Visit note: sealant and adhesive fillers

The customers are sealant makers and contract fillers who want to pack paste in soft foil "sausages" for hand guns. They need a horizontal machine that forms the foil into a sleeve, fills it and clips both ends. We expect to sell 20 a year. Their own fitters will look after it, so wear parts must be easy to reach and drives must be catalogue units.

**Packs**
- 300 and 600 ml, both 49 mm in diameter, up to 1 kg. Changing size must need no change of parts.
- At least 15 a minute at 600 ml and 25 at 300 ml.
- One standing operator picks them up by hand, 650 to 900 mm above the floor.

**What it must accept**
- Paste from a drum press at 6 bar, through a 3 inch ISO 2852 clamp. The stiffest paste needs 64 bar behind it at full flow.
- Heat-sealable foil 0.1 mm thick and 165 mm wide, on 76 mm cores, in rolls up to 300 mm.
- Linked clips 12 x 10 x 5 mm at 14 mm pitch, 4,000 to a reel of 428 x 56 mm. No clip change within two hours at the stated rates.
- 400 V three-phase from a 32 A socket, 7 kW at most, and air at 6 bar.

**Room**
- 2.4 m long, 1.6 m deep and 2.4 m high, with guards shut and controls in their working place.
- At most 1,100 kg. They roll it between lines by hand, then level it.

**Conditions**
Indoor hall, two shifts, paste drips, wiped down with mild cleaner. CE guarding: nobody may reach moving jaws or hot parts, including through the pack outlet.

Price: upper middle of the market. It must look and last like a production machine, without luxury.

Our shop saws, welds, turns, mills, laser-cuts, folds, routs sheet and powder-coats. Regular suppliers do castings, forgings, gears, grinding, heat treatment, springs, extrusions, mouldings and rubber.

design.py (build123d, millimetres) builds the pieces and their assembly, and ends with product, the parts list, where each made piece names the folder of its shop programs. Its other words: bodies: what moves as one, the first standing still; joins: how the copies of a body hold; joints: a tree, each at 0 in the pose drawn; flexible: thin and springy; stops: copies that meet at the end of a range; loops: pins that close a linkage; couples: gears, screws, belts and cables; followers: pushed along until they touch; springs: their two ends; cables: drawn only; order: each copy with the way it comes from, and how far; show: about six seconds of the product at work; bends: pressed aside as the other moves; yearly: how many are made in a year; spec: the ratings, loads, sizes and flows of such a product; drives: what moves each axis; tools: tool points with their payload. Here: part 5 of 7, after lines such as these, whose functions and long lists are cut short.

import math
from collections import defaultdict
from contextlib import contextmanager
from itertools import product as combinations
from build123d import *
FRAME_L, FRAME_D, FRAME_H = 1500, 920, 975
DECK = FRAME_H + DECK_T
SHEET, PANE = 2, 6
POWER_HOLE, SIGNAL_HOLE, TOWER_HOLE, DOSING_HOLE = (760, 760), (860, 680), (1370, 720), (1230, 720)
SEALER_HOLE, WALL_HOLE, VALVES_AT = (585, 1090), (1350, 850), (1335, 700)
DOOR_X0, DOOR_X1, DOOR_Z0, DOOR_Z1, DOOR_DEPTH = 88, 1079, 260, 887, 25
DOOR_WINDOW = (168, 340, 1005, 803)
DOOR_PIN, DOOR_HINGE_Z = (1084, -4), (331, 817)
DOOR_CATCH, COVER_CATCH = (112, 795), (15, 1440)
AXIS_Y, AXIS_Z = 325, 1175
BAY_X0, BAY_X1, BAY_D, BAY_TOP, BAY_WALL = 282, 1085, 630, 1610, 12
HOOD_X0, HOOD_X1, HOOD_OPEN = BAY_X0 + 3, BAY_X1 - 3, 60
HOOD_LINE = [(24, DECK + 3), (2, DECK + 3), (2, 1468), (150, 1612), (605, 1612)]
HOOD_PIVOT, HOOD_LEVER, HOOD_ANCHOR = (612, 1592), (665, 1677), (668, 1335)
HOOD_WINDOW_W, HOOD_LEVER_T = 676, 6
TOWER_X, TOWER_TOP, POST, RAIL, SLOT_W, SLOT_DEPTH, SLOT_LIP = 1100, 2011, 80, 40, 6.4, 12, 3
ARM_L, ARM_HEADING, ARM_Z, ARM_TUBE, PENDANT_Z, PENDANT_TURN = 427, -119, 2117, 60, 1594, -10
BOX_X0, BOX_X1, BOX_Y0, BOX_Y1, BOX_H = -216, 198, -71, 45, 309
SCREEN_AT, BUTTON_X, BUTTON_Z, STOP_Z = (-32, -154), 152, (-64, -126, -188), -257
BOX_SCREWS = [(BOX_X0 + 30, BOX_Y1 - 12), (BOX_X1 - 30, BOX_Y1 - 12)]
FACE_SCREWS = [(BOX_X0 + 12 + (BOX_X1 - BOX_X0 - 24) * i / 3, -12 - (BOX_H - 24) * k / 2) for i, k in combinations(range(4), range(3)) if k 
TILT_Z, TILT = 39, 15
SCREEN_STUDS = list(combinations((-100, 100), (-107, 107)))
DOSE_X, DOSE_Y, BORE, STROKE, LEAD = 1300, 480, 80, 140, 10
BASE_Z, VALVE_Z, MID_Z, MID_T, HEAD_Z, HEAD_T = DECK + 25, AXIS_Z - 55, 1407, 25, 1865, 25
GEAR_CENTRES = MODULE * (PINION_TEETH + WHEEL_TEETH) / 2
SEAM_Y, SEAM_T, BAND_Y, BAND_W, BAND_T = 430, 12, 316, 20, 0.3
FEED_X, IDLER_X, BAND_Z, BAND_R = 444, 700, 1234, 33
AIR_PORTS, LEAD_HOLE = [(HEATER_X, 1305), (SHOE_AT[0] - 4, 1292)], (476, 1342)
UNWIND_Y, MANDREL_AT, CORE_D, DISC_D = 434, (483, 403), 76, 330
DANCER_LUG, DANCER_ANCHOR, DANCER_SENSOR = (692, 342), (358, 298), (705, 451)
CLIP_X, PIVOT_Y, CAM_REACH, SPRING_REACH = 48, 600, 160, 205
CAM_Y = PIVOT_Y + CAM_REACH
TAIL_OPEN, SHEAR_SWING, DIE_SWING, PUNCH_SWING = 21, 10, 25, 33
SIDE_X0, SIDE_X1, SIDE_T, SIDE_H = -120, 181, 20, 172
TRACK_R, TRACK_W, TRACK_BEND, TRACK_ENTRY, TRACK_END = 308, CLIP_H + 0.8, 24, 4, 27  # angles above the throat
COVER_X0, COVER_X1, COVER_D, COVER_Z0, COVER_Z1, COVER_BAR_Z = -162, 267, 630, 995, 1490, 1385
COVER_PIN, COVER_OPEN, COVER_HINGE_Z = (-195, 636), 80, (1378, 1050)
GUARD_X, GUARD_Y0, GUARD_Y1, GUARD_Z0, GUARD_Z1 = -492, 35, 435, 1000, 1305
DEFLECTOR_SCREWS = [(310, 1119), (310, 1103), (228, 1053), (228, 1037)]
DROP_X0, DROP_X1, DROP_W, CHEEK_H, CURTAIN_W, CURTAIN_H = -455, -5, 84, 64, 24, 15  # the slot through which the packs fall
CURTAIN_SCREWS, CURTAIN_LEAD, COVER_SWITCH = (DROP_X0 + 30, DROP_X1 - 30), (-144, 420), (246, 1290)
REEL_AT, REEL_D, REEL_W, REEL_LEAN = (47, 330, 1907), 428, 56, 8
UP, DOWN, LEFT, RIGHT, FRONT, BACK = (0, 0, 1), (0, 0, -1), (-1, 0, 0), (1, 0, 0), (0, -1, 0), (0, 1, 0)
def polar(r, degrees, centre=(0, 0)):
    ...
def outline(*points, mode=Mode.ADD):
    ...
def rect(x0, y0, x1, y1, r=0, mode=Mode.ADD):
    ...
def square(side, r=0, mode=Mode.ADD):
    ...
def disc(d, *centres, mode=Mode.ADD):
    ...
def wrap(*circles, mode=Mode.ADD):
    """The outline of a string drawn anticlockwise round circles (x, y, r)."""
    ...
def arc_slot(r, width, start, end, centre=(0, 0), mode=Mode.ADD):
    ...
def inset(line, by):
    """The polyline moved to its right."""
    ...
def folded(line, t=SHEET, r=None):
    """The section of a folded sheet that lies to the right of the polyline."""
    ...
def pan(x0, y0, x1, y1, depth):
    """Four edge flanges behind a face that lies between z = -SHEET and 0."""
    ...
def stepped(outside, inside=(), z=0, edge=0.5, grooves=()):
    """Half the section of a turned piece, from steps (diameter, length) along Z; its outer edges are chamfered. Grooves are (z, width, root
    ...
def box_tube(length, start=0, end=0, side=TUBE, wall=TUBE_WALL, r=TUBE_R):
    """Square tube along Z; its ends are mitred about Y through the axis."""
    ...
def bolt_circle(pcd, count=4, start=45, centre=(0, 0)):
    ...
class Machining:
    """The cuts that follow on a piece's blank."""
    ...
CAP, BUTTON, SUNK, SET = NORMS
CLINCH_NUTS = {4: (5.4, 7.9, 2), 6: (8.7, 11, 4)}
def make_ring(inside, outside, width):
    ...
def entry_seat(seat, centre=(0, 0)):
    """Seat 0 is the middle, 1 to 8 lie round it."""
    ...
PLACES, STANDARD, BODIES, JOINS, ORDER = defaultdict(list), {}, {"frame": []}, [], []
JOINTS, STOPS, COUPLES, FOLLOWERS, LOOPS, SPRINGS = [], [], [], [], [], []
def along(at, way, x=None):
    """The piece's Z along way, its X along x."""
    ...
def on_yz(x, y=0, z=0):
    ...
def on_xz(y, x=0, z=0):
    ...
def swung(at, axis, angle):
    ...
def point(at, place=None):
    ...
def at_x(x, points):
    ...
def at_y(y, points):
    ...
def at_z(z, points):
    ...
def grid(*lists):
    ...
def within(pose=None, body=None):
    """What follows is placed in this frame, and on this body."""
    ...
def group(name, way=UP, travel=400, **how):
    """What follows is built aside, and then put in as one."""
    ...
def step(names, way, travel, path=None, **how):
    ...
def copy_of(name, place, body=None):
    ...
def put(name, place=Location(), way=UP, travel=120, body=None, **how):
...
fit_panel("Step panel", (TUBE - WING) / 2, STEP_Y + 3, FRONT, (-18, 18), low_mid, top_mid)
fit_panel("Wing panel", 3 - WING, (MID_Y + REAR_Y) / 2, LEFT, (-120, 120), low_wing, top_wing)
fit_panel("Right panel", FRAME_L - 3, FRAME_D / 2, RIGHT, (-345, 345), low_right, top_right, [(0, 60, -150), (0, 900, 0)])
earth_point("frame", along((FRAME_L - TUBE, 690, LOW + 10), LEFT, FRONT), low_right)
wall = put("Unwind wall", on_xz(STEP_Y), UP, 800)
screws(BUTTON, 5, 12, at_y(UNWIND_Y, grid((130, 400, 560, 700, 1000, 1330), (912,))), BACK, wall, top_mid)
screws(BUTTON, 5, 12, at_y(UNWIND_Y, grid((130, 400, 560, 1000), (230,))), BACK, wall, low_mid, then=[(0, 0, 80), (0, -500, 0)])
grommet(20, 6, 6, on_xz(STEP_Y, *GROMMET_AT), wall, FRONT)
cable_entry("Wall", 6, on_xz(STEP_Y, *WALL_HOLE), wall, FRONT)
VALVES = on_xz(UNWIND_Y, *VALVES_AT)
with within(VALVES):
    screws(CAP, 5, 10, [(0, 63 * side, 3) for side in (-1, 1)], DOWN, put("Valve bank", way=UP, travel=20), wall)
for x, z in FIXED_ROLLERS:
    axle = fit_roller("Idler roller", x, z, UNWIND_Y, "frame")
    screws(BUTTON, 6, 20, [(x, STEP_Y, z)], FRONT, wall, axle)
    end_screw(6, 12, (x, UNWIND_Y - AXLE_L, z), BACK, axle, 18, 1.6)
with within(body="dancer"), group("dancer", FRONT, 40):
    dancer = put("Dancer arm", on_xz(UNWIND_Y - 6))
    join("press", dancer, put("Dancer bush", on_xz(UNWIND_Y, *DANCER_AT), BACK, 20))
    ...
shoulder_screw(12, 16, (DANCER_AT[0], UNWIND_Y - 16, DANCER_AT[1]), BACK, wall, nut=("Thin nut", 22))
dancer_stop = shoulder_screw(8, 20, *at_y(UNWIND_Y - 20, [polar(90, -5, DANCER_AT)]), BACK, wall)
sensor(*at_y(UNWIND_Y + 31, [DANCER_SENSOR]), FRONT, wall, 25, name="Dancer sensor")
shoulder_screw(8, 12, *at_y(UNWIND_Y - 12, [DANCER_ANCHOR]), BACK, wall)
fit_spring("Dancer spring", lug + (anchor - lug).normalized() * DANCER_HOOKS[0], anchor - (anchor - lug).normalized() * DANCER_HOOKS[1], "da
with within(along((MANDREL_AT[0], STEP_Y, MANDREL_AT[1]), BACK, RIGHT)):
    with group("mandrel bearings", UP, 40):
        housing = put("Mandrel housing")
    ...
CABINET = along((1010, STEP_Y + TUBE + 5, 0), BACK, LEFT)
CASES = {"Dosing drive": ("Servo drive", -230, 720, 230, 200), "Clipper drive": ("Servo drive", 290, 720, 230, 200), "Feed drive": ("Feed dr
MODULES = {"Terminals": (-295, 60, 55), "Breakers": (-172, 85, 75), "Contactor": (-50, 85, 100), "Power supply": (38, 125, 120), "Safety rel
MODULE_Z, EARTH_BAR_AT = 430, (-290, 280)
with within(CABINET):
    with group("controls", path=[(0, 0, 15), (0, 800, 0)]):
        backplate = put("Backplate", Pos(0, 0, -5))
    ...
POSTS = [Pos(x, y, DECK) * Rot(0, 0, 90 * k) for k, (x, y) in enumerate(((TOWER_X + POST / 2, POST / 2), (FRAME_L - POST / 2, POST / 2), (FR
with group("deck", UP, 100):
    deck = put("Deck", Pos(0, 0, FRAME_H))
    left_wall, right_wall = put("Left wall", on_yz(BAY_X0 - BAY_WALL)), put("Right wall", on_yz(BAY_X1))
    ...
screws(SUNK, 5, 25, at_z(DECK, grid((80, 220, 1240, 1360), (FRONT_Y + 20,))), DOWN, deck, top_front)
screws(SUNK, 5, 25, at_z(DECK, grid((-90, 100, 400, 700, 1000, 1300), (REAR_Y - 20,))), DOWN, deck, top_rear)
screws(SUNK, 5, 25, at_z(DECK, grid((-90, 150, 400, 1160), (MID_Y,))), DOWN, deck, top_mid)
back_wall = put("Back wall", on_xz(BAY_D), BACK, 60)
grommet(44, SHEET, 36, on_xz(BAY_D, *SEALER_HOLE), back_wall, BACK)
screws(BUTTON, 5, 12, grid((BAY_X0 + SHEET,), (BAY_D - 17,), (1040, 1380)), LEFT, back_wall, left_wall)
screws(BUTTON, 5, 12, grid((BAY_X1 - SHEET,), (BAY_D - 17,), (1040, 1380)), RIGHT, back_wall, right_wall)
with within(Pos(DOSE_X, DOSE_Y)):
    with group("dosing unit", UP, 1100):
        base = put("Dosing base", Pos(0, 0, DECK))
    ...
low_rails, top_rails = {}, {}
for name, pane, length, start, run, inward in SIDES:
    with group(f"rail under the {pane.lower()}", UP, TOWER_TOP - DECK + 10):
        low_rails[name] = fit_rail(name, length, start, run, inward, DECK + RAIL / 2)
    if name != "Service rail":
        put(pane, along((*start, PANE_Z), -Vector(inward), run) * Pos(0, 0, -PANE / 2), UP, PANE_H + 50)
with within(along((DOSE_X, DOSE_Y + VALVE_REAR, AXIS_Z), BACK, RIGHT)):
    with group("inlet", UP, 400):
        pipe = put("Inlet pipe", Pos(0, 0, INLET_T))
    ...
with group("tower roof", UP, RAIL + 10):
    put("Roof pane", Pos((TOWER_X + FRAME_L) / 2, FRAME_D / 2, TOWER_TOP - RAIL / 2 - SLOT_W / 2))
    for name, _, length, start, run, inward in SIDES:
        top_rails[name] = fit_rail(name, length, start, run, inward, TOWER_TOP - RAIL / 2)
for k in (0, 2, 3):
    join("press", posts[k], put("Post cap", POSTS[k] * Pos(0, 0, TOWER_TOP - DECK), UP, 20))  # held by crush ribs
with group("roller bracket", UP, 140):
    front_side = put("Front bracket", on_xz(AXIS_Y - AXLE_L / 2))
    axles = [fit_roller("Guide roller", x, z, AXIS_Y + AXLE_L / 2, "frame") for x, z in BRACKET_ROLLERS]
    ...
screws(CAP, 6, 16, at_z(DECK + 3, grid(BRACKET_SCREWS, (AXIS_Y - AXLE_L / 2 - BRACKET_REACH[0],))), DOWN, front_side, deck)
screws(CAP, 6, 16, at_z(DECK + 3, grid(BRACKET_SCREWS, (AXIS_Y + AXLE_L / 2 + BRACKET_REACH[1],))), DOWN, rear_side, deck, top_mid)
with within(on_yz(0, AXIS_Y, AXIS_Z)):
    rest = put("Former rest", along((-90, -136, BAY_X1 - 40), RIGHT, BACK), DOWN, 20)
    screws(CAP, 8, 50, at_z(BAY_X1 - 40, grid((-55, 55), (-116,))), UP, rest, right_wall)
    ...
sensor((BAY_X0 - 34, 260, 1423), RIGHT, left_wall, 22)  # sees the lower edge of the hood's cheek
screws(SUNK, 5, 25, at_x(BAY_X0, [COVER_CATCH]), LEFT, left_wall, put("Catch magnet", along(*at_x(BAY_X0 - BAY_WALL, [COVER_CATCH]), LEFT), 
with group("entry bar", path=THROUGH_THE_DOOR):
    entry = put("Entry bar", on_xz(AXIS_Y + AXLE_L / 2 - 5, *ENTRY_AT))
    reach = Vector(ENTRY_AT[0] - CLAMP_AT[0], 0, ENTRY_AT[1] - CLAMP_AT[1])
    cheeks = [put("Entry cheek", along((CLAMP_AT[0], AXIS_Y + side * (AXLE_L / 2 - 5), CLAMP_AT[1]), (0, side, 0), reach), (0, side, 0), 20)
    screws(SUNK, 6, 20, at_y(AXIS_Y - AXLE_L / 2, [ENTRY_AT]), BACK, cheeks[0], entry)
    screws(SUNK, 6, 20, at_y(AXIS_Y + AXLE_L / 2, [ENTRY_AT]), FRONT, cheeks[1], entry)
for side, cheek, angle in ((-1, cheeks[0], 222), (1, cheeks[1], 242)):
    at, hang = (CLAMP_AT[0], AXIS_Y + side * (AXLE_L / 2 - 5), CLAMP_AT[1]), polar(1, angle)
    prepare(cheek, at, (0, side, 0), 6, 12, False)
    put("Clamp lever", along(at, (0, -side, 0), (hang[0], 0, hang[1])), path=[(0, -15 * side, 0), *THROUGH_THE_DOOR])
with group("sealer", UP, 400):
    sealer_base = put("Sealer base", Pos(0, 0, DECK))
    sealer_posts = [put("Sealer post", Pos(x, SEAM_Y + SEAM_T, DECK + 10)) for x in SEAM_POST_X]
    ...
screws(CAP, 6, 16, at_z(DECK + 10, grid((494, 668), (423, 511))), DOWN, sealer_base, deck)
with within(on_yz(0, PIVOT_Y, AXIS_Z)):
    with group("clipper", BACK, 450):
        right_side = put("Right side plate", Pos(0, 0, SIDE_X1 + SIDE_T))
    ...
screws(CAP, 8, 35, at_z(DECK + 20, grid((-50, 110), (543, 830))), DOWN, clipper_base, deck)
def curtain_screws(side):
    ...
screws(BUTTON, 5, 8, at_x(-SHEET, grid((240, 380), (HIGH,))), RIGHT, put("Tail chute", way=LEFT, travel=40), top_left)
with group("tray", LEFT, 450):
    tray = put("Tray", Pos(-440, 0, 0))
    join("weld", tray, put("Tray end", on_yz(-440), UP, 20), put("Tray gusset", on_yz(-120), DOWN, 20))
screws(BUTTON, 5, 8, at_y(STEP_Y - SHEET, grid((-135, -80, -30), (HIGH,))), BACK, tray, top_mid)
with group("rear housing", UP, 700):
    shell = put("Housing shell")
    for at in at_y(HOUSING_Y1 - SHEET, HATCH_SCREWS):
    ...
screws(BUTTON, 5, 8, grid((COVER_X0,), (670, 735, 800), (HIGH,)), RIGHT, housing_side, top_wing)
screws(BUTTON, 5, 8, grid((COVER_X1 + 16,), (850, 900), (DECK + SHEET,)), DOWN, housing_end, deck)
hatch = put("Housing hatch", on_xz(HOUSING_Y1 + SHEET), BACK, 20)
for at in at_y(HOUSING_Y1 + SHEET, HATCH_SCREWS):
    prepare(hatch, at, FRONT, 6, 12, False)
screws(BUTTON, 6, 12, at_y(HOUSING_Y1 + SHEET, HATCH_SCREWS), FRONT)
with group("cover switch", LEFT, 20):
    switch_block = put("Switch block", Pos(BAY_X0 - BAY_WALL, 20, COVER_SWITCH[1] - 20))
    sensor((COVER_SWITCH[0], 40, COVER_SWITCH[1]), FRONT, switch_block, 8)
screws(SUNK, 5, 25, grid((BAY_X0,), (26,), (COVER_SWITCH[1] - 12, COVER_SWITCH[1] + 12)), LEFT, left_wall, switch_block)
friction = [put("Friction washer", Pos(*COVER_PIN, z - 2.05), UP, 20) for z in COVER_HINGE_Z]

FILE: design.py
with within(body="clipper cover"):
    with group("clipper cover", path=[(0, 0, 11), (-10, 0, 0), (0, -700, 0)]):
        cover = put("Clipper cover")
        guard = put("Outlet guard", way=LEFT, travel=20)
        guard_end = put("Guard end", on_yz(GUARD_X), LEFT, 20)
        join("weld", guard, cover, guard_end)
        deflector = put("Pack deflector", on_yz(GUARD_X + SHEET), RIGHT, 20)
        step([copy_of(standard("Washer M6", "ISO7089 M6", make_ring, 6.4, 12, 1.6), on_yz(GUARD_X + 7, *at)) for at in DEFLECTOR_SCREWS], RIGHT, 10)
        screws(BUTTON, 6, 25, at_x(GUARD_X + 8.6, DEFLECTOR_SCREWS), LEFT, deflector, guard_end, nut=8.6)
        floors = {}
        for name, side in (("Front floor", -1), ("Rear floor", 1)):
            with group(name.lower(), DOWN, 90):
                floors[side] = put(name)
                for at in at_z(GUARD_Z0, curtain_screws(side)):
                    clinch_nut(4, at, UP, floors[side])
            join("weld", floors[side], guard, cover)
        join("weld", cover, put("Striker", on_yz(BAY_X0 - BAY_WALL - 23, *COVER_CATCH), BACK, 20))
        with group("cover frame", RIGHT, 20):
            side_bar = put("Side cover bar", along((COVER_X0 + SHEET, 4, COVER_BAR_Z), BACK, DOWN))
            stile = put("Cover stile", Pos(COVER_X0 + SHEET, COVER_D - 2, COVER_HINGE_Z[1] - 10), DOWN, 20)
            join("weld", side_bar, stile)
        screws(BUTTON, 8, 12, grid((COVER_X0,), (76, 211, 346, 481, 551), (COVER_BAR_Z,)), RIGHT, cover, side_bar)
        screws(BUTTON, 8, 12, grid((-98, 53, 204), (0,), (COVER_BAR_Z,)), BACK, cover, put("Front cover bar", along((COVER_X0 + 13, SHEET, COVER_BAR_Z), RIGHT, UP) * Rot(0, 0, 180), BACK, 20))
        cover_lugs = [put("Cover lug", Pos(*COVER_PIN, z), LEFT, 20) for z in COVER_HINGE_Z]
        screws(BUTTON, 6, 25, grid((COVER_X0 + 12,), (COVER_PIN[1] - 46, COVER_PIN[1] - 22), (COVER_BAR_Z,)), LEFT, side_bar, cover, cover_lugs[0])
        screws(BUTTON, 6, 20, grid((COVER_X0 + SHEET + 8,), (COVER_PIN[1] - 46, COVER_PIN[1] - 22), (COVER_HINGE_Z[1] + 7,)), LEFT, stile, cover, cover_lugs[1])
        handle((216, 0, 1227), FRONT, UP, cover)
        grommet(16, SHEET, 11, Pos(*CURTAIN_LEAD, GUARD_Z0 - SHEET), floors[1], DOWN)
        for side in floors:
            stick = put("Light curtain", Pos(0, AXIS_Y + side * (DROP_W + CURTAIN_W) / 2, GUARD_Z0 - SHEET), DOWN, 20)
            for at in (heads := at_z(GUARD_Z0 - SHEET - CURTAIN_H, curtain_screws(side))):
                prepare(stick, at, UP, 4, 20, False)
            screws(BUTTON, 4, 20, heads, UP)
for z in COVER_HINGE_Z:
    shoulder_screw(10, 35, (*COVER_PIN, z + 14), DOWN, nut=("Locking nut", 36))  # the nut sets the friction
joint("clipper cover", "hinge", "frame", (*COVER_PIN, COVER_HINGE_Z[0]), DOWN, (0, COVER_OPEN), [(cover_lugs[0], stop_pins[0])] * 2, holds_by=[friction[0], cover_lugs[0]])

with group("reel head", FRONT, 30):
    reel_head = put("Reel head", on_xz(REEL_AT[1] + 30, REEL_AT[0], REEL_AT[2]))
    REELS, spindles = {}, {}
    for name, side in (("left reel", -1), ("right reel", 1)):
        out, up = polar(1, -REEL_LEAN), polar(1, 90 - REEL_LEAN)
        REELS[name] = along((REEL_AT[0] + 26 * side, *REEL_AT[1:]), (side * out[0], 0, out[1]), (side * up[0], 0, up[1]))
        with within(REELS[name]):
            screws(SET, 8, 30, [(0, 0, 15)], DOWN, reel_head)
            spindles[name] = put("Reel spindle", way=UP, travel=20)
            prepare(spindles[name], (0, 0, -15), UP, 8, 30, True)
screws(CAP, 6, 70, grid((REEL_AT[0],), (REEL_AT[1] - 30,), (REEL_AT[2] - 19, REEL_AT[2] + 19)), BACK, reel_head, reel_post)
for name, place in REELS.items():
    with within(place):
        put_unit([("Clip reel", name), ("Reel hub", name)], Pos(0, 0, 14.2), UP, 70)
        prepare(put("Reel brake", Pos(0, 0, REEL_W + 14.4), UP, 10), (0, 0, REEL_W + 15.9), DOWN, 8, 14, False)
        prepare(spindles[name], (0, 0, REEL_W + 15.9), DOWN, 8, 14, True)
        put("Star knob", Pos(0, 0, REEL_W + 15.9), UP, 20)
        joint(name, "hinge", "frame", (0, 0, 14 + REEL_W / 2), UP)



def make_hood_skin():
    with BuildPart() as part:
        with BuildSketch(Plane.YZ.offset(HOOD_X0)):
            folded(HOOD_LINE)
        extrude(amount=HOOD_X1 - HOOD_X0)
        with BuildSketch(Plane.XZ.offset(-HOOD_LINE[1][0])):
            rect(HOOD_MID - HOOD_WINDOW_W / 2, 1112, HOOD_MID + HOOD_WINDOW_W / 2, 1435, 10)
        extrude(amount=-SHEET, mode=Mode.SUBTRACT)
        with BuildSketch(Plane.XY.offset(HOOD_LINE[-1][1])):
            rect(HOOD_MID - HOOD_WINDOW_W / 2, 180, HOOD_MID + HOOD_WINDOW_W / 2, 388, 10)
        extrude(amount=-SHEET, mode=Mode.SUBTRACT)
        Machining(part, "Hood skin").fixing_holes()
    return part.part


def make_hood_cheek():
    with BuildPart() as part:
        _, foot, brow, crown, rear = inset(HOOD_LINE, SHEET)
        with BuildSketch():
            outline((foot[0], foot[1] + 4), (*brow, SHEET), (*crown, SHEET), rear, (rear[0], 1607), (626, 1600, 6), (626, 1570, 6), (600, 1415, 10), (229, 1415, 4), (210, 1394, 4), (210, foot[1] + 4, 175))
        extrude(amount=SHEET)
        with BuildSketch():
            disc(13, HOOD_PIVOT)
        extrude(amount=SHEET, mode=Mode.SUBTRACT)
    return part.part


def make_hood_lever():
    # Reaches behind the back wall to the gas spring, whose arm is 99 with the hood open and only 54 with it shut, so that its weight keeps it shut
    with BuildPart() as part:
        with BuildSketch():
            wrap((*HOOD_PIVOT, 14), (520, 1560, 14))
            wrap((*HOOD_PIVOT, 14), (*HOOD_LEVER, 11))
        extrude(amount=HOOD_LEVER_T)
        cuts = Machining(part, "Hood lever")
        cuts.hole(12, HOOD_LEVER_T + 0.2, (*HOOD_PIVOT, HOOD_LEVER_T), fit=True)
        cuts.fixing_holes()
    return part.part


def make_hood_front_pane():
    with BuildPart() as part:
        with BuildSketch():
            rect(-HOOD_WINDOW_W / 2 - 16, 1096, HOOD_WINDOW_W / 2 + 16, 1451, 12)
        extrude(amount=4)
    return part.part


def make_hood_top_pane():
    with BuildPart() as part:
        with BuildSketch():
            rect(-HOOD_WINDOW_W / 2 - 16, 164, HOOD_WINDOW_W / 2 + 16, 404, 12)
        extrude(amount=4)
    return part.part


def make_hood_buffer():
    with BuildPart() as part:
        revolve(stepped([(12, 3), (4, 7)], z=-3), Axis.Z)
    return part.part


def make_hood_bush():
    with BuildPart() as part:
        revolve(stepped([(24, 2.5), (12.04, 8.5)], 10.08, z=-2.5, edge=0.2), Axis.Z)
    return part.part


def make_gas_spring_tube():
    with BuildPart() as part:
        with BuildSketch(Plane.YZ.offset(-16.8)):
            disc(20)
            disc(10.05, mode=Mode.SUBTRACT)
        extrude(amount=34.6)
        revolve(stepped([(10, 5), (22, GAS_L - 28)], z=7), Axis.Z)
        with BuildSketch(Plane.XY.offset(40)):
            disc(16.2)
        extrude(amount=GAS_STROKE + 10, mode=Mode.SUBTRACT)
        with BuildSketch(Plane.XY.offset(40 + GAS_STROKE)):
            disc(8.2)
        extrude(amount=GAS_L, mode=Mode.SUBTRACT)
    return part.part


def make_gas_spring_rod():
    with BuildPart() as part:
        with BuildSketch(Plane.YZ.offset(-5.8)):
            disc(18, (0, GAS_L))
            disc(8.05, (0, GAS_L), mode=Mode.SUBTRACT)
        extrude(amount=11.6)
        revolve(stepped([(16, 10), (8, GAS_L - 57)], z=40), Axis.Z)
    return part.part


HOOD_MID = (HOOD_X0 + HOOD_X1) / 2
HOOD_POSE = swung((0, *HOOD_PIVOT), RIGHT, -HOOD_OPEN)
GAS_TIP = point((0, *HOOD_LEVER), HOOD_POSE)[1:]
GAS_L = math.dist(GAS_TIP, HOOD_ANCHOR)
GAS_STROKE = math.dist(HOOD_LEVER, HOOD_ANCHOR) - GAS_L + 1
with group("hood", UP, 500), within(HOOD_POSE, "hood"):
    skin = put("Hood skin")
    hood_levers = []
    for cheek_x, lever_x, out in ((HOOD_X0, HOOD_X0 + SHEET, LEFT), (HOOD_X1 - SHEET, HOOD_X1 - SHEET - HOOD_LEVER_T, RIGHT)):
        hood_levers.append(put("Hood lever", on_yz(lever_x), out, 20))
        join("weld", put("Hood cheek", on_yz(cheek_x), out, 20), skin, hood_levers[-1])
    for lever, x, out in zip(hood_levers, (HOOD_X0, HOOD_X1), (LEFT, RIGHT)):
        join("press", lever, put("Hood bush", along((x, *HOOD_PIVOT), -Vector(out)), out, 20))
    join("glue", skin, put("Hood front pane", on_xz(HOOD_LINE[1][0] + SHEET + 4, HOOD_MID), BACK, 20), put("Hood top pane", Pos(HOOD_MID, 0, HOOD_LINE[-1][1] - SHEET - 4), DOWN, 20))  # glazing tape
    feet = grid((HOOD_X0 + 20, HOOD_X1 - 20), (15,), (DECK + 3,))
    buffers = [put("Hood buffer", Pos(*at), DOWN, 10) for at in feet]
    stud_nuts(4, 7, feet, UP, skin)
    handle((HOOD_MID, HOOD_LINE[1][0], 1060), FRONT, RIGHT, skin)
gas_springs = []
for name, side, x, lever, side_wall in (("left", 1, BAY_X0, hood_levers[0], left_wall), ("right", -1, BAY_X1, hood_levers[1], right_wall)):
    inward, run = (side, 0, 0), Vector(0, *GAS_TIP) - Vector(0, *HOOD_ANCHOR)
    shoulder_screw(10, 12, (x + 12 * side, *HOOD_PIVOT), (-side, 0, 0), side_wall)
    gas_springs.append(put_unit([("Gas spring tube", f"{name} gas spring"), ("Gas spring rod", f"{name} gas rod")], along((x + 17 * side, *HOOD_ANCHOR), run, inward), path=[(30 * side, 0, 0), (0, 300, 0)]))
    shoulder_screw(10, 35, (x + 35 * side, *HOOD_ANCHOR), (-side, 0, 0), side_wall)
    shoulder_screw(8, 12, (x + 23 * side, *GAS_TIP), (-side, 0, 0), lever, "hood")
    joint(f"{name} gas spring", "hinge", "frame", (x + 17 * side, *HOOD_ANCHOR), RIGHT)
    joint(f"{name} gas rod", "slide", f"{name} gas spring", (x + 17 * side, *HOOD_ANCHOR), run.normalized())
    LOOPS.append({"between": [f"{name} gas rod", "hood"], "at": [x + 17 * side, *GAS_TIP], "axis": RIGHT})
joint("hood", "hinge", "frame", (HOOD_MID, *HOOD_PIVOT), RIGHT, (0, HOOD_OPEN), [gas_springs[0], (buffers[0], deck)], holds_by=gas_springs[0])

# ---------------------------------------------------------------- foil door and rear covers


def make_door():
    with BuildPart() as part:
        pan(DOOR_X0, DOOR_Z0, DOOR_X1, DOOR_Z1, DOOR_DEPTH)
        with BuildSketch():
            rect(*DOOR_WINDOW, 3)
        extrude(amount=-SHEET, mode=Mode.SUBTRACT)
        Machining(part, "Door").fixing_holes()
    return part.part


def make_door_pane():
    with BuildPart() as part:
        with BuildSketch():
            rect(DOOR_WINDOW[0] - 18, DOOR_WINDOW[1] - 18, DOOR_WINDOW[2] + 18, DOOR_WINDOW[3] + 18, 10)
        extrude(amount=4)
    return part.part


def make_frame_leaf():
    with BuildPart() as part:
        with BuildSketch(Plane.XZ):
            rect(4.2, -27, 32, 27, 4)
            rect(0, -27, 8, -13.1)
            rect(0, 13.1, 8, 27)
        extrude(amount=-4)
        revolve(stepped([(8, 13.9), (4, 26.2), (8, 13.9)], z=-27, edge=0), Axis.Z)
        Machining(part, "Frame leaf").fixing_holes()
    return part.part


def make_door_leaf():
    with BuildPart() as part:
        with BuildSketch(Plane.XZ):
            rect(-32, -27, -4.2, 27, 4)
            rect(-8, -13, 0, 13)
        extrude(amount=-4)
        with BuildSketch():
            disc(8)
        extrude(amount=13, both=True)
        with BuildSketch():
            disc(4.05)
        extrude(amount=13, both=True, mode=Mode.SUBTRACT)
        Machining(part, "Door leaf").fixing_holes()
    return part.part


with within(body="foil door"), group("foil door", FRONT, 60):
    door = put("Door", on_xz(0))
    join("glue", door, put("Door pane", on_xz(SHEET + 4), BACK, 30), put("Striker", on_xz(SHEET + 2.5, *DOOR_CATCH), BACK, 30))  # glazing tape
    handle((114, 0, 593), FRONT, UP, door)
    leaves = [put_unit([("Frame leaf", "frame"), ("Door leaf", "foil door")], Pos(*DOOR_PIN, z), FRONT, 20) for z in DOOR_HINGE_Z]
    for (_, leaf), z in zip(leaves, DOOR_HINGE_Z):
        screws(SUNK, 5, 12, grid((DOOR_PIN[0] - 21,), (-4,), (z - 15, z + 15)), BACK, leaf, door, nut=6)
for (leaf, _), z in zip(leaves, DOOR_HINGE_Z):
    screws(SUNK, 5, 12, grid((DOOR_PIN[0] + 21,), (-4,), (z - 15, z + 15)), BACK, leaf, mullions[0])
joint("foil door", "hinge", "frame", (*DOOR_PIN, DOOR_HINGE_Z[0]), UP, (0, 180), [(door, door_stop), leaves[0]], holds_by=leaves[0])
right_pane = put("Right pane", on_yz(FRAME_L), RIGHT, 30)
for rails, z in ((low_rails, DECK + RAIL / 2), (top_rails, TOWER_TOP - RAIL / 2)):
    screws(BUTTON, 5, 16, grid((FRAME_L + PANE,), (FRAME_D / 2 - 320, FRAME_D / 2, FRAME_D / 2 + 320), (z,)), LEFT, right_pane, rails["Service rail"])
for name, x in (("left cover", 262), ("right cover", 1078)):
    with group(name, BACK, 30):
        rear_cover = put("Rear cover", on_xz(FRAME_D + SHEET, x))
        earth_point(name, along((x + COVER_EARTH[0], FRAME_D, COVER_EARTH[1]), FRONT, RIGHT), rear_cover, nut=SHEET)
    screws(BUTTON, 5, 8, at_y(FRAME_D + SHEET, grid((x - 320, x + 320), (HIGH,))), FRONT, rear_cover, top_rear)
    screws(BUTTON, 5, 8, at_y(FRAME_D + SHEET, grid((x - 320, x + 320), (LOW,))), FRONT, rear_cover, low_rear)

# ---------------------------------------------------------------- pendant and its arm


def swivel_slot(span):
    """The slot in which the turning part's peg runs."""
    arc_slot(47, 8, 180 + span[0], 180 + span[1])


def make_arm_plate():
    with BuildPart() as part:
        with BuildSketch():
            square(132, 12)
            disc(15, (17, 17), mode=Mode.SUBTRACT)
        extrude(amount=ARM_BASE - TOWER_TOP)
        Machining(part, "Arm plate").fixing_holes()
    return part.part


def make_base_flange():
    with BuildPart() as part:
        with BuildSketch(Plane.XY.rotated((0, 0, -ARM_HEADING))):
            square(132, 12)
        extrude(amount=16)
        revolve(stepped([(122, 36)], edge=4), Axis.Z)
        with BuildSketch():
            disc(70.1)
        extrude(amount=36, mode=Mode.SUBTRACT)
        with BuildSketch(Plane.XY.offset(30)):
            swivel_slot(ARM_SPAN)
        extrude(amount=6, mode=Mode.SUBTRACT)
        Machining(part, "Base flange").fixing_holes()
    return part.part


def make_base_elbow():
    with BuildPart() as part:
        revolve(stepped([(70, 28), (116, 12)], z=8, edge=1), Axis.Z)
        with BuildSketch(Plane.XZ):
            outline((-37, 48), (50, 48), (50, 133, 4), (-37, 133, 22))
        extrude(amount=37, both=True)
        with BuildSketch(Plane.XY.offset(31)):
            disc(8, (-47, 0))
        extrude(amount=5)
        with BuildSketch():
            disc(60)
        extrude(amount=112, mode=Mode.SUBTRACT)
        with BuildSketch(Plane.YZ.offset(20).shift_origin((20, 0, ARM_Z - ARM_BASE))):
            square(ARM_TUBE + 0.2, 10)
        extrude(amount=40, mode=Mode.SUBTRACT)
        Machining(part, "Base elbow").fixing_holes()
    return part.part


def make_arm_beam():
    with BuildPart() as part:
        add(box_tube(ARM_L - 52, side=ARM_TUBE, wall=6, r=10))
        Machining(part, "Arm beam").fixing_holes()
    return part.part


def make_arm_drop():
    with BuildPart() as part:
        add(box_tube(ARM_Z - PENDANT_Z - 147, side=ARM_TUBE, wall=6, r=10))
        Machining(part, "Arm drop").fixing_holes()
    return part.part


def make_arm_elbow():
    with BuildPart() as part:
        with BuildSketch(Plane.XZ):
            outline((-62, -37), (-37, -37), (-37, -80), (37, -80), (37, 37, 26), (-62, 37))
        extrude(amount=37, both=True)
        with BuildSketch(Plane.XY.offset(-80)):
            rect(-80, -37, 37, 37, 12)
        extrude(amount=120, mode=Mode.INTERSECT)
        with BuildSketch(Plane.YZ.offset(-62)):
            square(ARM_TUBE + 0.2, 10)
        extrude(amount=30, mode=Mode.SUBTRACT)
        with BuildSketch(Plane.XY.offset(-80)):
            square(ARM_TUBE + 0.2, 10)
        extrude(amount=43, mode=Mode.SUBTRACT)
        with BuildSketch(Plane.XY.offset(-40)):
            rect(-40, -24, 24, 24, 8)
        extrude(amount=66, mode=Mode.SUBTRACT)
        Machining(part, "Arm elbow").fixing_holes()
    return part.part


def make_elbow_cover():
    with BuildPart() as part:
        with BuildSketch(Plane.XZ):
            outline((-8, 37), (37, 37, 26), (37, -72), (47, -72, 4), (47, 42, 34), (-8, 42))
        extrude(amount=34, both=True)
        with BuildSketch(Plane.XY.offset(-75)):
            rect(-30, -34, 47, 34, 12)
        extrude(amount=120, mode=Mode.INTERSECT)
        with BuildSketch(Plane.XY.offset(8)):
            rect(40, -16, 60, 16, 6)
        extrude(amount=40, mode=Mode.SUBTRACT)
        with BuildSketch(Plane.YZ.offset(44)):
            disc(10, (0, -62))
        extrude(amount=3, mode=Mode.SUBTRACT)
    return part.part


def make_coupling_collar():
    with BuildPart() as part:
        revolve(stepped([(112, 42)], 50, z=96, edge=5), Axis.Z)
        with BuildSketch(Plane.XY.offset(110)):
            square(ARM_TUBE + 0.2, 10)
        extrude(amount=28, mode=Mode.SUBTRACT)
        with BuildSketch(Plane.XY.offset(96)):
            swivel_slot([a + PENDANT_TURN - ARM_HEADING for a in PENDANT_SPAN])
        extrude(amount=6, mode=Mode.SUBTRACT)
        Machining(part, "Coupling collar").fixing_holes()
    return part.part


def make_tilt_adapter():
    with BuildPart() as part:
        with BuildSketch(Plane.XY.offset(70)):
            rect(-70, -46, 70, 46, 8)
        extrude(amount=14)
        for x in (-70, 62):
            with BuildSketch(Plane.YZ.offset(x)):
                wrap((0, TILT_Z, 19), (32, 76, 6), (-32, 76, 6))
            extrude(amount=8)
        for x in (-62, 54):
            with BuildSketch(Plane.YZ.offset(x)):
                disc(10, (0, TILT_Z))
                disc(5, (0, TILT_Z - 13))
            extrude(amount=8)
        revolve(stepped([(118, 12), (49.9, 12)], z=84, edge=3), Axis.Z)
        with BuildSketch(Plane.XY.offset(96)):
            disc(8, (-47, 0))
        extrude(amount=5)
        with BuildSketch():
            disc(40)
        extrude(amount=110, mode=Mode.SUBTRACT)
    return part.part


def make_tilt_foot():
    with BuildPart() as part:
        with BuildSketch():
            rect(-70, -46, 70, 46, 8)
            disc(40, mode=Mode.SUBTRACT)
        extrude(amount=8)
        for x in (-62, 54):
            with BuildSketch(Plane.YZ.offset(x)):
                wrap((-34, 6, 4), (34, 6, 4), (0, TILT_Z, 19))
                disc(10.05, (0, TILT_Z), mode=Mode.SUBTRACT)
                arc_slot(13, 5, 270, 270 + TILT, (0, TILT_Z), mode=Mode.SUBTRACT)
            extrude(amount=8)
        Machining(part, "Tilt foot").fixing_holes()
    return part.part


def make_bellows():
    with BuildPart() as part:
        for k in range(7):
            with BuildSketch(Plane.XY.offset(8 + 9.5 * k)):
                rect(-50, -40, 50, 40, 24)
            extrude(amount=5)
        with BuildSketch(Plane.XY.offset(8)):
            rect(-45, -35, 45, 35, 20)
        extrude(amount=62)
        with BuildSketch(Plane.XY.offset(8)):
            rect(-42, -32, 42, 32, 18)
        extrude(amount=62, mode=Mode.SUBTRACT)
    return part.part


def make_tilt_lever():
    with BuildPart() as part:
        with BuildSketch(Plane.YZ.offset(70)):
            disc(18, (0, 44))
        extrude(amount=22)
        with BuildSketch(Plane.XZ):
            outline((80, 46), (92, 50, 2), (114, 6, 2), (105, 3, 2))
        extrude(amount=6, both=True)
    return part.part


def make_pendant_box():
    with BuildPart() as part:
        pan(BOX_X0, -BOX_H, BOX_X1, 0, BOX_Y1 - BOX_Y0)
        with BuildSketch():
            rect(SCREEN_AT[0] - 130, SCREEN_AT[1] - 101, SCREEN_AT[0] + 130, SCREEN_AT[1] + 101, 2)
            disc(22.3, *grid((BUTTON_X,), (*BUTTON_Z, STOP_Z)))
        extrude(amount=-SHEET, mode=Mode.SUBTRACT)
        with BuildSketch(Plane.XZ):
            disc(44, (0, BOX_Y0))
        extrude(amount=SHEET, mode=Mode.SUBTRACT)
        Machining(part, "Pendant box").fixing_holes()
    return part.part


def make_face_frame():
    # Stiffens the box's face round the screen
    with BuildPart() as part:
        with BuildSketch():
            rect(BOX_X0 + 5, 5 - BOX_H, BOX_X1 - 5, -5, 3)
            rect(BOX_X0 + 19, 19 - BOX_H, BOX_X1 - 19, -19, 3, mode=Mode.SUBTRACT)
        extrude(amount=-4)
        Machining(part, "Face frame").fixing_holes()
    return part.part


def make_pendant_lid():
    with BuildPart() as part:
        with BuildSketch(Plane.YZ.offset(BOX_X0 + 3)):
            folded([(BOX_Y1 - 20, -SHEET), (BOX_Y1, -SHEET), (BOX_Y1, SHEET - BOX_H), (BOX_Y1 - 20, SHEET - BOX_H)])
        extrude(amount=BOX_X1 - BOX_X0 - 6)
        cuts = Machining(part, "Pendant lid")
        cuts.hole(CLINCH_NUTS[4][0], SHEET + 0.2, *at_z(-SHEET, BOX_SCREWS))
        cuts.hole(CLINCH_NUTS[4][0], SHEET + 0.2, *at_z(SHEET - BOX_H, BOX_SCREWS), way=UP)
    return part.part


def make_touch_panel():
    with BuildPart() as part:
        with BuildSketch():
            rect(-140, -112, 140, 112, 8)
        extrude(amount=6)
        with BuildSketch():
            rect(-129.9, -100.9, 129.9, 100.9, 3)
        extrude(amount=-48)
        with BuildSketch():
            disc(4, *SCREEN_STUDS)
        extrude(amount=-10)
        with BuildSketch(Plane.XY.offset(5)):
            rect(-116, -76, 116, 64)
        extrude(amount=1, mode=Mode.SUBTRACT)
    return part.part

def make_touch_screen():
    with BuildPart() as part:
        with BuildSketch(Plane.XY.offset(5)):
            rect(-116, -76, 116, 64)
        extrude(amount=0.8)
    return part.part


def make_start_button():
    with BuildPart() as part:
        revolve(stepped([(22.2, 45), (27, 13)], z=-45, edge=2), Axis.Z)
    return part.part


def make_stop_button():
    with BuildPart() as part:
        revolve(stepped([(22.2, 45), (27, 13)], z=-45, edge=2), Axis.Z)
    return part.part


def make_reset_button():
    with BuildPart() as part:
        revolve(stepped([(22.2, 45), (27, 13)], z=-45, edge=2), Axis.Z)
    return part.part


def make_emergency_stop():
    with BuildPart() as part:
        revolve(stepped([(22.2, 45), (29, 18), (42, 14)], z=-45, edge=3), Axis.Z)
    return part.part


ARM_BASE, ARM_SPAN, PENDANT_SPAN = TOWER_TOP + 10, (0, 120), (0, 90)  # all three joints turn away from the hood's path
ARM = Pos(FRAME_L - POST / 2, POST / 2, 0) * Rot(0, 0, ARM_HEADING)
PENDANT = ARM * Pos(ARM_L, 0, PENDANT_Z) * Rot(0, 0, PENDANT_TURN - ARM_HEADING)
with within(POSTS[1] * Pos(0, 0, TOWER_TOP - DECK)):
    arm_plate = put("Arm plate", way=UP, travel=20)
    screws(SUNK, 10, 35, [(0, 0, 10)], DOWN, arm_plate, posts[1])
    screws(SUNK, 5, 25, [(34, 34, 10)], DOWN, arm_plate, posts[1])  # keeps the plate from turning
with within(ARM):
    base_joint = put_unit([("Base flange", "frame"), ("Base elbow", "pendant arm")], Pos(0, 0, ARM_BASE), UP, 20)
    screws(CAP, 8, 25, at_z(ARM_BASE + 16, bolt_circle(148, start=45 - ARM_HEADING)), DOWN, base_joint[0], arm_plate)
    joint("pendant arm", "hinge", "frame", (0, 0, ARM_BASE + 30), UP, ARM_SPAN, [base_joint] * 2, holds_by=base_joint)
    with within(body="pendant arm"):
        beam = put("Arm beam", along((20, 0, ARM_Z), RIGHT, UP), RIGHT, 40)
        screws(BUTTON, 5, 16, [(38, 37, ARM_Z)], FRONT, base_joint[1], beam)
        elbow = put_unit([("Arm elbow", None), ("Elbow cover", None)], Pos(ARM_L, 0, ARM_Z), RIGHT, 40)
        screws(BUTTON, 5, 16, [(ARM_L - 50, 37, ARM_Z)], FRONT, elbow[0], beam)
        drop = put("Arm drop", Pos(ARM_L, 0, PENDANT_Z + 110), DOWN, 60)
        screws(BUTTON, 5, 16, [(ARM_L, 37, ARM_Z - 60)], FRONT, elbow[0], drop)
        collar = copy_of("Coupling collar", Pos(ARM_L, 0, PENDANT_Z))
with within(PENDANT, "pendant"):
    adapter, tilt_lever = (copy_of(name, Location(), "pendant swivel") for name in ("Tilt adapter", "Tilt lever"))
    step([collar, adapter, tilt_lever, bellows := copy_of("Bellows", Location()), tilt_foot := copy_of("Tilt foot", Location())], DOWN, 40)
    with within(PENDANT.inverse() * ARM, "pendant arm"):
        screws(SET, 8, 30, [(ARM_L - 54, 0, PENDANT_Z + 124)], RIGHT, drop, collar, then=[(-10, 0, 0), (0, 300, 0)])  # its tip stands in a hole in the tube
    with group("pendant box", DOWN, 20):
        box = put("Pendant box", on_xz(BOX_Y0))
        screws(BUTTON, 3, 6, at_y(BOX_Y0, FACE_SCREWS), BACK, box, put("Face frame", on_xz(BOX_Y0 + SHEET), BACK, 130))
    screws(BUTTON, 6, 12, at_z(-SHEET, grid((-56, 56), (-30, 14))), UP, box, tilt_foot, then=[(0, 100, 0), (0, 0, -400)])
    bezel, screen = put_unit([("Touch panel", None), ("Touch screen", None)], on_xz(BOX_Y0, *SCREEN_AT), FRONT, 60)
    with within(on_xz(BOX_Y0, *SCREEN_AT)):
        stud_nuts(4, 10, at_z(0, SCREEN_STUDS), DOWN, box, 130)
    join("glue", bezel, screen)
    for name, z in zip(("Start button", "Stop button", "Reset button", "Emergency stop"), (*BUTTON_Z, STOP_Z)):
        join("clamp", box, put(name, on_xz(BOX_Y0, BUTTON_X, z), FRONT, 60))
    with group("pendant lid", BACK, 30):
        lid = put("Pendant lid")
        for at, (z, way) in combinations(BOX_SCREWS, ((-2 * SHEET, DOWN), (2 * SHEET - BOX_H, UP))):
            clinch_nut(4, (*at, z), way, lid)
    for z, way in ((0, DOWN), (-BOX_H, UP)):
        for at in at_z(z, BOX_SCREWS):
            prepare(box, at, way, 4, 8, False)
        screws(BUTTON, 4, 8, at_z(z, BOX_SCREWS), way)
    joint("pendant swivel", "hinge", "pendant arm", (0, 0, 96), UP, PENDANT_SPAN, [(collar, adapter)] * 2, holds_by=[collar, adapter])
    joint("pendant", "hinge", "pendant swivel", (0, 0, TILT_Z), RIGHT, (-TILT, 0), [(adapter, tilt_foot)] * 2, holds_by=[adapter, tilt_foot])


# ---------------------------------------------------------------- cables, air tubes and clip strips
CABLES = []
MAINS, MOTOR, ENCODER, SIGNAL, AIR, EARTH = "black rubber", "#e8731a plastic", "#2e8b45 plastic", "#77797c plastic", "#2f7fd6 plastic", "#9ac41f plastic"
HOT_LEAD = "grey silicone rubber"


def cable(d, finish, *way):
    """A cable through corners, bent to 3.5 diameters; a body's name among them carries the corners that follow."""
    body, stations = "frame", []
    for item in way:
        if isinstance(item, str):
            body = item
        else:
            stations.append((body, Vector(*item)))
    runs = [b - a for (_, a), (_, b) in zip(stations, stations[1:])]
    through = [(*stations[0], runs[0])]
    room = [run.length * (0.9 if k in (0, len(runs) - 1) else 0.49) for k, run in enumerate(runs)]
    for (body, at), arrive, leave, *most in zip(stations[1:], runs, runs[1:], room, room[1:]):
        lead = min(3.5 * d * math.tan(math.radians(arrive.get_angle(leave)) / 2) + 1, *most)
        through += [(body, at - arrive.normalized() * lead, arrive), (body, at + leave.normalized() * lead, leave)]
    through.append((*stations[-1], runs[-1]))
    CABLES.append({"d": d, "finish": finish, "through": [[body, [round(v, 2) for v in at], [round(v, 4) for v in run.normalized()]] for body, at, run in through]})


def plug(name, side, shift=0, out=60):
    """The first two corners of a cable that leaves a drive's upper (1) or lower (-1) plug."""
    _, x, z, height, depth = CASES[name]
    return [point((x - shift, z + side * height / 4, depth + 12 + lead), CABINET) for lead in (0, out)]


def pole(name, side, shift=0, out=50, reach=0, lane=22):
    """The first corners of a wire that leaves a module's upper (1) or lower (-1) terminals, and then stands reach off the backplate."""
    x, height, _ = MODULES[name]
    way = [(x - shift, MODULE_Z + side * height / 2, lane), (x - shift, MODULE_Z + side * (63 + out), lane), (x - shift, MODULE_Z + side * (63 + out), reach)]
    return [point(at, CABINET) for at in way[:3 if reach else 2]]


def earth_way(number, out):
    """The first two corners of a wire that leaves the earth bar."""
    return [point((EARTH_BAR_AT[0] - 39 + 13 * number, EARTH_BAR_AT[1], 10 + run), CABINET) for run in (0, out)]


def wire(d, finish, start, *way):
    """A cable from one terminal to another."""
    cable(d, finish, *start, *way[:-1], *way[-1][::-1])


def shaft_at(hole, seat, low, high):
    """Up through a seat of one of the deck's cable entries."""
    return [(*entry_seat(seat, hole), z) for z in (low, high)]


def from_valves(seat, side=1):
    """From the valve bank's upper (1) or lower (-1) row through the unwind wall, and round the backplate's end."""
    x, z = entry_seat(seat, WALL_HOLE)
    lane = x - WALL_HOLE[0]
    leave = [point((9 * seat - 40, 27.5 * side, 82 + run), VALVES) for run in (0, 50 + 5 * seat)]
    return [*leave, (x, leave[1][1], z), (x, 485 - lane, z), (1455 + lane, 485 - lane, z), (1455 + lane, 800 + lane, z)]


def port(name, number, at, way, lead):
    return [point(Vector(at) + Vector(way) * run, PLACES[name][number]) for run in (0, lead)]


def to_sealer(seat, rise):
    """From under the deck through the back wall, up behind the sealer."""
    x, z = polar(12, 72 * seat, SEALER_HOLE)
    under, over = shaft_at(SIGNAL_HOLE, seat, 870, z)
    return [under, over, (x, over[1], z), (x, 570, z), (x, 570, rise)]


def to_clipper(hole, seat, over=None):
    """From under the deck along the clipper's motor, and over the side plate if over gives the height."""
    under, above = shaft_at(hole, seat, 870, DECK + 25 + 4 * seat)
    way = [under, above, (640, 765 + 7 * seat, above[2]), (238, 765 + 7 * seat, above[2])]
    return way + ([(238, 855, 1090), (238, 855, over)] if over else [])


# Supply, contactors and 24 V
cable(12, MAINS, (FRAME_L - 25, 760, 375), (1380, 760, 375), (1380, 732, 755), (FRAME_L - 67, 732, 755))
wire(10, MAINS, plug("Filter", 1, out=88), [(FRAME_L - 67, 710, 777.5)])
wire(10, MAINS, plug("Filter", -1, out=70), pole("Terminals", 1, 25, 45, 170))
wire(10, MAINS, pole("Terminals", -1, -10), pole("Breakers", -1, 40))
wire(8, MAINS, pole("Breakers", 1, 0, 30), pole("Contactor", 1, 24, 30))
wire(8, MAINS, pole("Contactor", -1, 34, 20), pole("Contactor", -1, -34, 20))
wire(8, MAINS, pole("Contactor", 1, -12, 50, 280), plug("Dosing drive", -1, 12, 68))
wire(8, MAINS, pole("Contactor", 1, -24, 65, 280), plug("Clipper drive", -1, 12, 68))
wire(6, MAINS, pole("Contactor", 1, -36, 80, 220), plug("Feed drive", -1, 7, 68))
wire(6, MAINS, pole("Breakers", -1, -30, 50), pole("Power supply", -1, 0, 50))
wire(6, MAINS, pole("Contactor", 1, -42, 30, 190, 50), pole("Heater relay", -1, 5, 40, 190))
wire(4, SIGNAL, pole("Power supply", 1, -15, 20), pole("Safety relay", 1, 12, 20))
wire(4, SIGNAL, pole("Power supply", 1, 0, 35), pole("Controller", 1, 70, 35))
wire(4, SIGNAL, pole("Safety relay", -1, 10, 30, lane=45), pole("Contactor", -1, -10, 30, lane=45))
wire(4, SIGNAL, pole("Controller", -1, -70, 20), pole("Heater relay", -1, -5, 20))
wire(5, ENCODER, pole("Controller", 1, -70, 40, 260), plug("Clipper drive", -1, -12, 48))
wire(5, ENCODER, pole("Controller", 1, 15, 40, 200), plug("Feed drive", -1, -7, 48))
wire(5, ENCODER, pole("Controller", 1, 55, 100, 260), plug("Dosing drive", -1, -12, 48))
wire(6, SIGNAL, pole("Controller", 1, 40, 25, 250), (1380, 790, 600), from_valves(7, -1))
wire(4, SIGNAL, pole("Power supply", 1, 10, 48), pole("Brake amplifier", 1, -5, 48))
wire(4, SIGNAL, pole("Controller", 1, -78, 25), pole("Brake amplifier", 1, 5, 25))

# Safety relay: to the controller, the dump valve and the safe torque off of each drive, which also gets 24 V for its logic and brake
for k, name in enumerate(("Dosing drive", "Feed drive", "Clipper drive")):
    wire(4, SIGNAL, pole("Safety relay", 1, 8 - 8 * k, 75 + 6 * k, 255, 10), plug(name, -1, 0, 243 - CASES[name][4]))
    wire(4, SIGNAL, pole("Power supply", 1, 22 - 8 * k, 40 + 6 * k, 245, 60), plug(name, -1, 12 if name == "Feed drive" else 22, 233 - CASES[name][4]))
wire(4, SIGNAL, pole("Safety relay", -1, -12, 30, lane=45), pole("Controller", -1, 60, 30, lane=45))
wire(4, SIGNAL, pole("Safety relay", 1, 16, 40, 265, 80), (1390, 805, 600), from_valves(8, -1))

# Earth: from the mains plug to the bar, and from there a wire to each stud
wire(4, EARTH, [(FRAME_L - 25, 760, 360), (1420, 760, 360)], (1400, 740, 260), earth_way(0, 190))
wire(4, EARTH, earth_way(1, 90), (1380, 625, 300), (1414, 690, 300), EARTH_LUGS["frame"])
wire(4, EARTH, earth_way(2, 45), (1489, 580, 280), EARTH_LUGS["panel"])
wire(4, EARTH, earth_way(3, 200), (1328, 820, 420), (1328, 914, 420), EARTH_LUGS["right cover"])
wire(4, EARTH, earth_way(4, 240), (1200, 800, 200), (560, 800, 200), (512, 820, 420), (512, 914, 420), EARTH_LUGS["left cover"])
wire(4, EARTH, earth_way(5, 335), (1274, 880, 560), (1300, 880, 860), (1300, 700, 885), (1300, 700, 969), EARTH_LUGS["deck"])

# Motors, with their brakes and encoders
for d, finish, seat, shift, socket in ((10, MOTOR, 4, -12, 150), (7, ENCODER, 8, 12, 230)):
    z, x = HEAD_Z - socket, SIDE_X1 + SIDE_T + 140 + socket
    wire(d, finish, plug("Dosing drive", 1, shift, 75), (DOSING_HOLE[0] + shift, 810, 870), *shaft_at(DOSING_HOLE, seat, 890, z), (1135, 680, z), [(DOSE_X - 90, DOSE_Y - GEAR_CENTRES, z), (1135, DOSE_Y - GEAR_CENTRES, z)])
    wire(d, finish, plug("Clipper drive", 1, shift, 90), (POWER_HOLE[0] + shift, 825, 860), *shaft_at(POWER_HOLE, seat, 920, 1490 - socket / 2), [(x, CAM_Y, AXIS_Z + 90), (x, CAM_Y, 1490 - socket / 2)])
for d, finish, seat, z in ((7, MOTOR, 2, BAND_Z + 6), (6, ENCODER, 3, BAND_Z - 6)):
    wire(d, finish, plug("Feed drive", 1, 14 * seat - 35, 80), *to_sealer(seat, z), [(FEED_X + 24.3, 570, z)])

# Heater, unwind brake and switches
cable(4, EARTH, *earth_way(6, 325), (1261, 858, 560), (840, 858, 830), *to_sealer(0, 1165), (486, 520, 1165), (486, 410, 1165), "seam heater", (486, 385, BAND_Z - 5), *EARTH_LUGS["heater"][::-1])
cable(5, HOT_LEAD, *pole("Heater relay", 1, 0, 60, 300), (800, 823, 820), *to_sealer(4, LEAD_HOLE[1]), *at_y(520, [LEAD_HOLE]), "seam heater", *port("Cartridge heater", 0, (-16.7, -18, 101.5), (-0.1, 0, 1), 21)[::-1])
x, z = SEALER_HOLE
cable(3, "stainless steel", *pole("Controller", 1, -50, 70, 290), (750, 813, 830), *shaft_at(POWER_HOLE, 5, 880, z), (x, 746, z), (x, 560, z), (x, 560, LEAD_HOLE[1] - 5), (LEAD_HOLE[0], 510, LEAD_HOLE[1] - 5), (LEAD_HOLE[0], 400, LEAD_HOLE[1] - 5),
      "seam heater", *port("Cartridge heater", 0, (-16.7, -18, 101.5), (-0.1, 0, 1), 16)[::-1])  # thermocouple lead, glass-insulated in a steel braid
wire(4, SIGNAL, pole("Brake amplifier", -1, 0, 45, 70), (580, 593, 322), [(MANDREL_AT[0] + 50, 540, MANDREL_AT[1]), (580, 540, MANDREL_AT[1])])
wire(4, SIGNAL, pole("Controller", -1, -20, 58, 85), (600, 608, 309), (600, 510, DANCER_SENSOR[1]), port("Dancer sensor", 0, (0, 0, 15), UP, 30))
wire(4, SIGNAL, pole("Safety relay", 1, -14, 14, 330, 60), (200, 853, 840), (200, 380, 840), port("Proximity switch", 0, (0, 0, 15), UP, 240))
for number, seat in ((1, 3), (2, 5)):
    back, clear = port("Proximity switch", number, (0, 0, 15), UP, 50)
    wire(4, SIGNAL, pole("Controller", 1, -10 * number, 60, 298 + 8 * number), (1340, 821 + 8 * number, 800), *shaft_at(TOWER_HOLE, seat, 880, back[2]), [back, clear])
wire(4, SIGNAL, pole("Safety relay", 1, -5, 20, 320, 50), (890, 843, 820), *to_clipper(SIGNAL_HOLE, 6), (238, 660, 1060), (225, 660, 1400), (225, 540, 1423), (205, 330, 1423), port("Proximity switch", 3, (0, 0, 15), UP, 30))
wire(4, SIGNAL, pole("Controller", 1, -35, 55, 300), (860, 823, 820), *to_clipper(SIGNAL_HOLE, 7)[:3], port("Proximity switch", 4, (0, 0, 15), UP, 70))
wire(4, SIGNAL, pole("Safety relay", 1, 4, 26, 340, 40), (910, 863, 820), *to_clipper(SIGNAL_HOLE, 8), (246, 650, 1070), port("Proximity switch", 5, (0, 0, 15), UP, 540))
wire(4, SIGNAL, pole("Controller", 1, 20, 80, 300), (1350, 825, 790), *shaft_at(TOWER_HOLE, 2, 880, 1100), (1465, 690, 1100), (1465, 170, 1100), port("Pressure sensor", 0, (0, 0, 62), UP, 45))
CURTAIN_Z, CURTAIN_Y = GUARD_Z0 - SHEET - CURTAIN_H / 2, (DROP_W + CURTAIN_W) / 2
cable(5, SIGNAL, *pole("Safety relay", 1, -10, 34, 335, 30), (790, 858, 830), *to_clipper(POWER_HOLE, 6, 1420), (-50, 855, 1420), (-50, 530, 1360), (-138, 530, 1360),  # the loop beside the hinge keeps its length as the cover swings
      "clipper cover", (-125, 628, 1465), (-70, 590, 1465), (*CURTAIN_LEAD, 1465), (*CURTAIN_LEAD, CURTAIN_Z - 30), *((CURTAIN_LEAD[0], AXIS_Y + CURTAIN_Y, CURTAIN_Z - drop) for drop in (30, CURTAIN_H / 2)))
cable(4, SIGNAL, "clipper cover", *((x, AXIS_Y + side * CURTAIN_Y, CURTAIN_Z) for x, side in ((DROP_X0, 1), (DROP_X0 - 20, 1), (DROP_X0 - 20, -1), (DROP_X0, -1))))

# Pendant: up the front right post and through the arm
cable(7, SIGNAL, *pole("Controller", 1, 0, 70, 325), (1370, 848, 780), *shaft_at(TOWER_HOLE, 8, 880, DECK + 89), (1450, 640, DECK + 89), (1441, 200, DECK + 89), (1441, 54, DECK + 89), (1440.5, 55, ARM_BASE + 30),
      "pendant arm", point((0, 0, ARM_Z), ARM), point((ARM_L, 0, ARM_Z), ARM), "pendant", *(point(at, PENDANT) for at in ((0, 0, -20), (0, 28, -80), (0, 28, SCREEN_AT[1]), (0, BOX_Y0 + 48, SCREEN_AT[1]))))
cable(4, SIGNAL, *pole("Safety relay", 1, -20, 70, 345, 70), (1380, 868, 780), *shaft_at(TOWER_HOLE, 7, 880, DECK + 92), (1458, 630, DECK + 92), (1447, 200, DECK + 92), (1447, 58, DECK + 92), (1447, 58, ARM_BASE + 30),
      "pendant arm", point((0, 8, ARM_Z), ARM), point((ARM_L, 8, ARM_Z), ARM), "pendant", *(point(at, PENDANT) for at in ((8, 0, -20), (40, 30, -80), (BUTTON_X - 30, 30, -200), (BUTTON_X, 20, STOP_Z), (BUTTON_X, BOX_Y0 + 45, STOP_Z))))
for z in BUTTON_Z:
    cable(4, SIGNAL, "pendant", *(point(at, PENDANT) for at in ((BUTTON_X, BOX_Y0 + 45, z), (BUTTON_X, 15, z), (60, 15, z / 2 - 75), (60, BOX_Y0 + 48, z / 2 - 75))))

# Air: every actuator has a twin tube, with the lead of its end switches tied to it
wire(12, AIR, port("Air unit", 0, (0, 37.5, 92), UP, 50), port("Air inlet", 0, (0, 0, 30), UP, 112))
wire(12, AIR, port("Air inlet", 0, (0, 0, -25), DOWN, 60), port("Valve bank", 0, (-10, -27.5, 82), UP, 70))
wire(6, AIR, from_valves(1), *shaft_at(TOWER_HOLE, 1, 870, AXIS_Z), (1432, 680, AXIS_Z), [(1432, DOSE_Y + 55, AXIS_Z)])
for (x, z), seat, valve in zip(AIR_PORTS, (1, 5), (2, 3)):
    wire(6, AIR, from_valves(valve), (960, 790, 870), *to_sealer(seat, z), [(x, SEAM_Y, z), (x, 510, z)])
cable(6, AIR, *from_valves(4), *to_clipper(POWER_HOLE, 1, 1405), (-35, 840, 1405), (-35, 520, 1405), "upper moving shear", *port("Spreader cylinder", 0, (56, 0, 40), RIGHT, 50)[::-1])
cable(6, AIR, *from_valves(5), *to_clipper(POWER_HOLE, 2, 1392), (-25, 830, 1392), (-25, 830, 1030), (-35, 540, 1030), "lower moving shear", *port("Spreader cylinder", 1, (56, 0, 40), RIGHT, 50)[::-1])
cable(6, AIR, *from_valves(6), *to_clipper(POWER_HOLE, 3, 1379), (125, 855, 1379), (125, 855, 1020), (125, 680, 1020), (165, 560, 1020), (165, 560, 1101), "die arm", *port("Knife cylinder", 0, (0, 0, 84), UP, 35)[::-1])

for (name, place), side in zip(REELS.items(), (-1, 1)):
    x, (y, z) = CLIP_X + 8.55 * side, polar(TRACK_R, 180 - TRACK_END - DIE_SWING, (PIVOT_Y, AXIS_Z))
    cable(5, "chrome", point((0, -98 * side, 14 + REEL_W / 2), place), (x, y + 74, z + 52), "holder arm", (x, y + 20, z + 16), (x, y, z))


if __name__ == "__main__":
    assembly = Compound(children=[
        PLACES["Front low rail"][0] * make_front_low_rail(),  # Front low rail-1
        PLACES["Bay floor"][0] * make_bay_floor(),  # Bay floor-1
        PLACES["Middle low rail"][0] * make_middle_low_rail(),  # Middle low rail-1
        PLACES["Cabinet floor"][0] * make_cabinet_floor(),  # Cabinet floor-1
        PLACES["Rear low rail"][0] * make_rear_low_rail(),  # Rear low rail-1
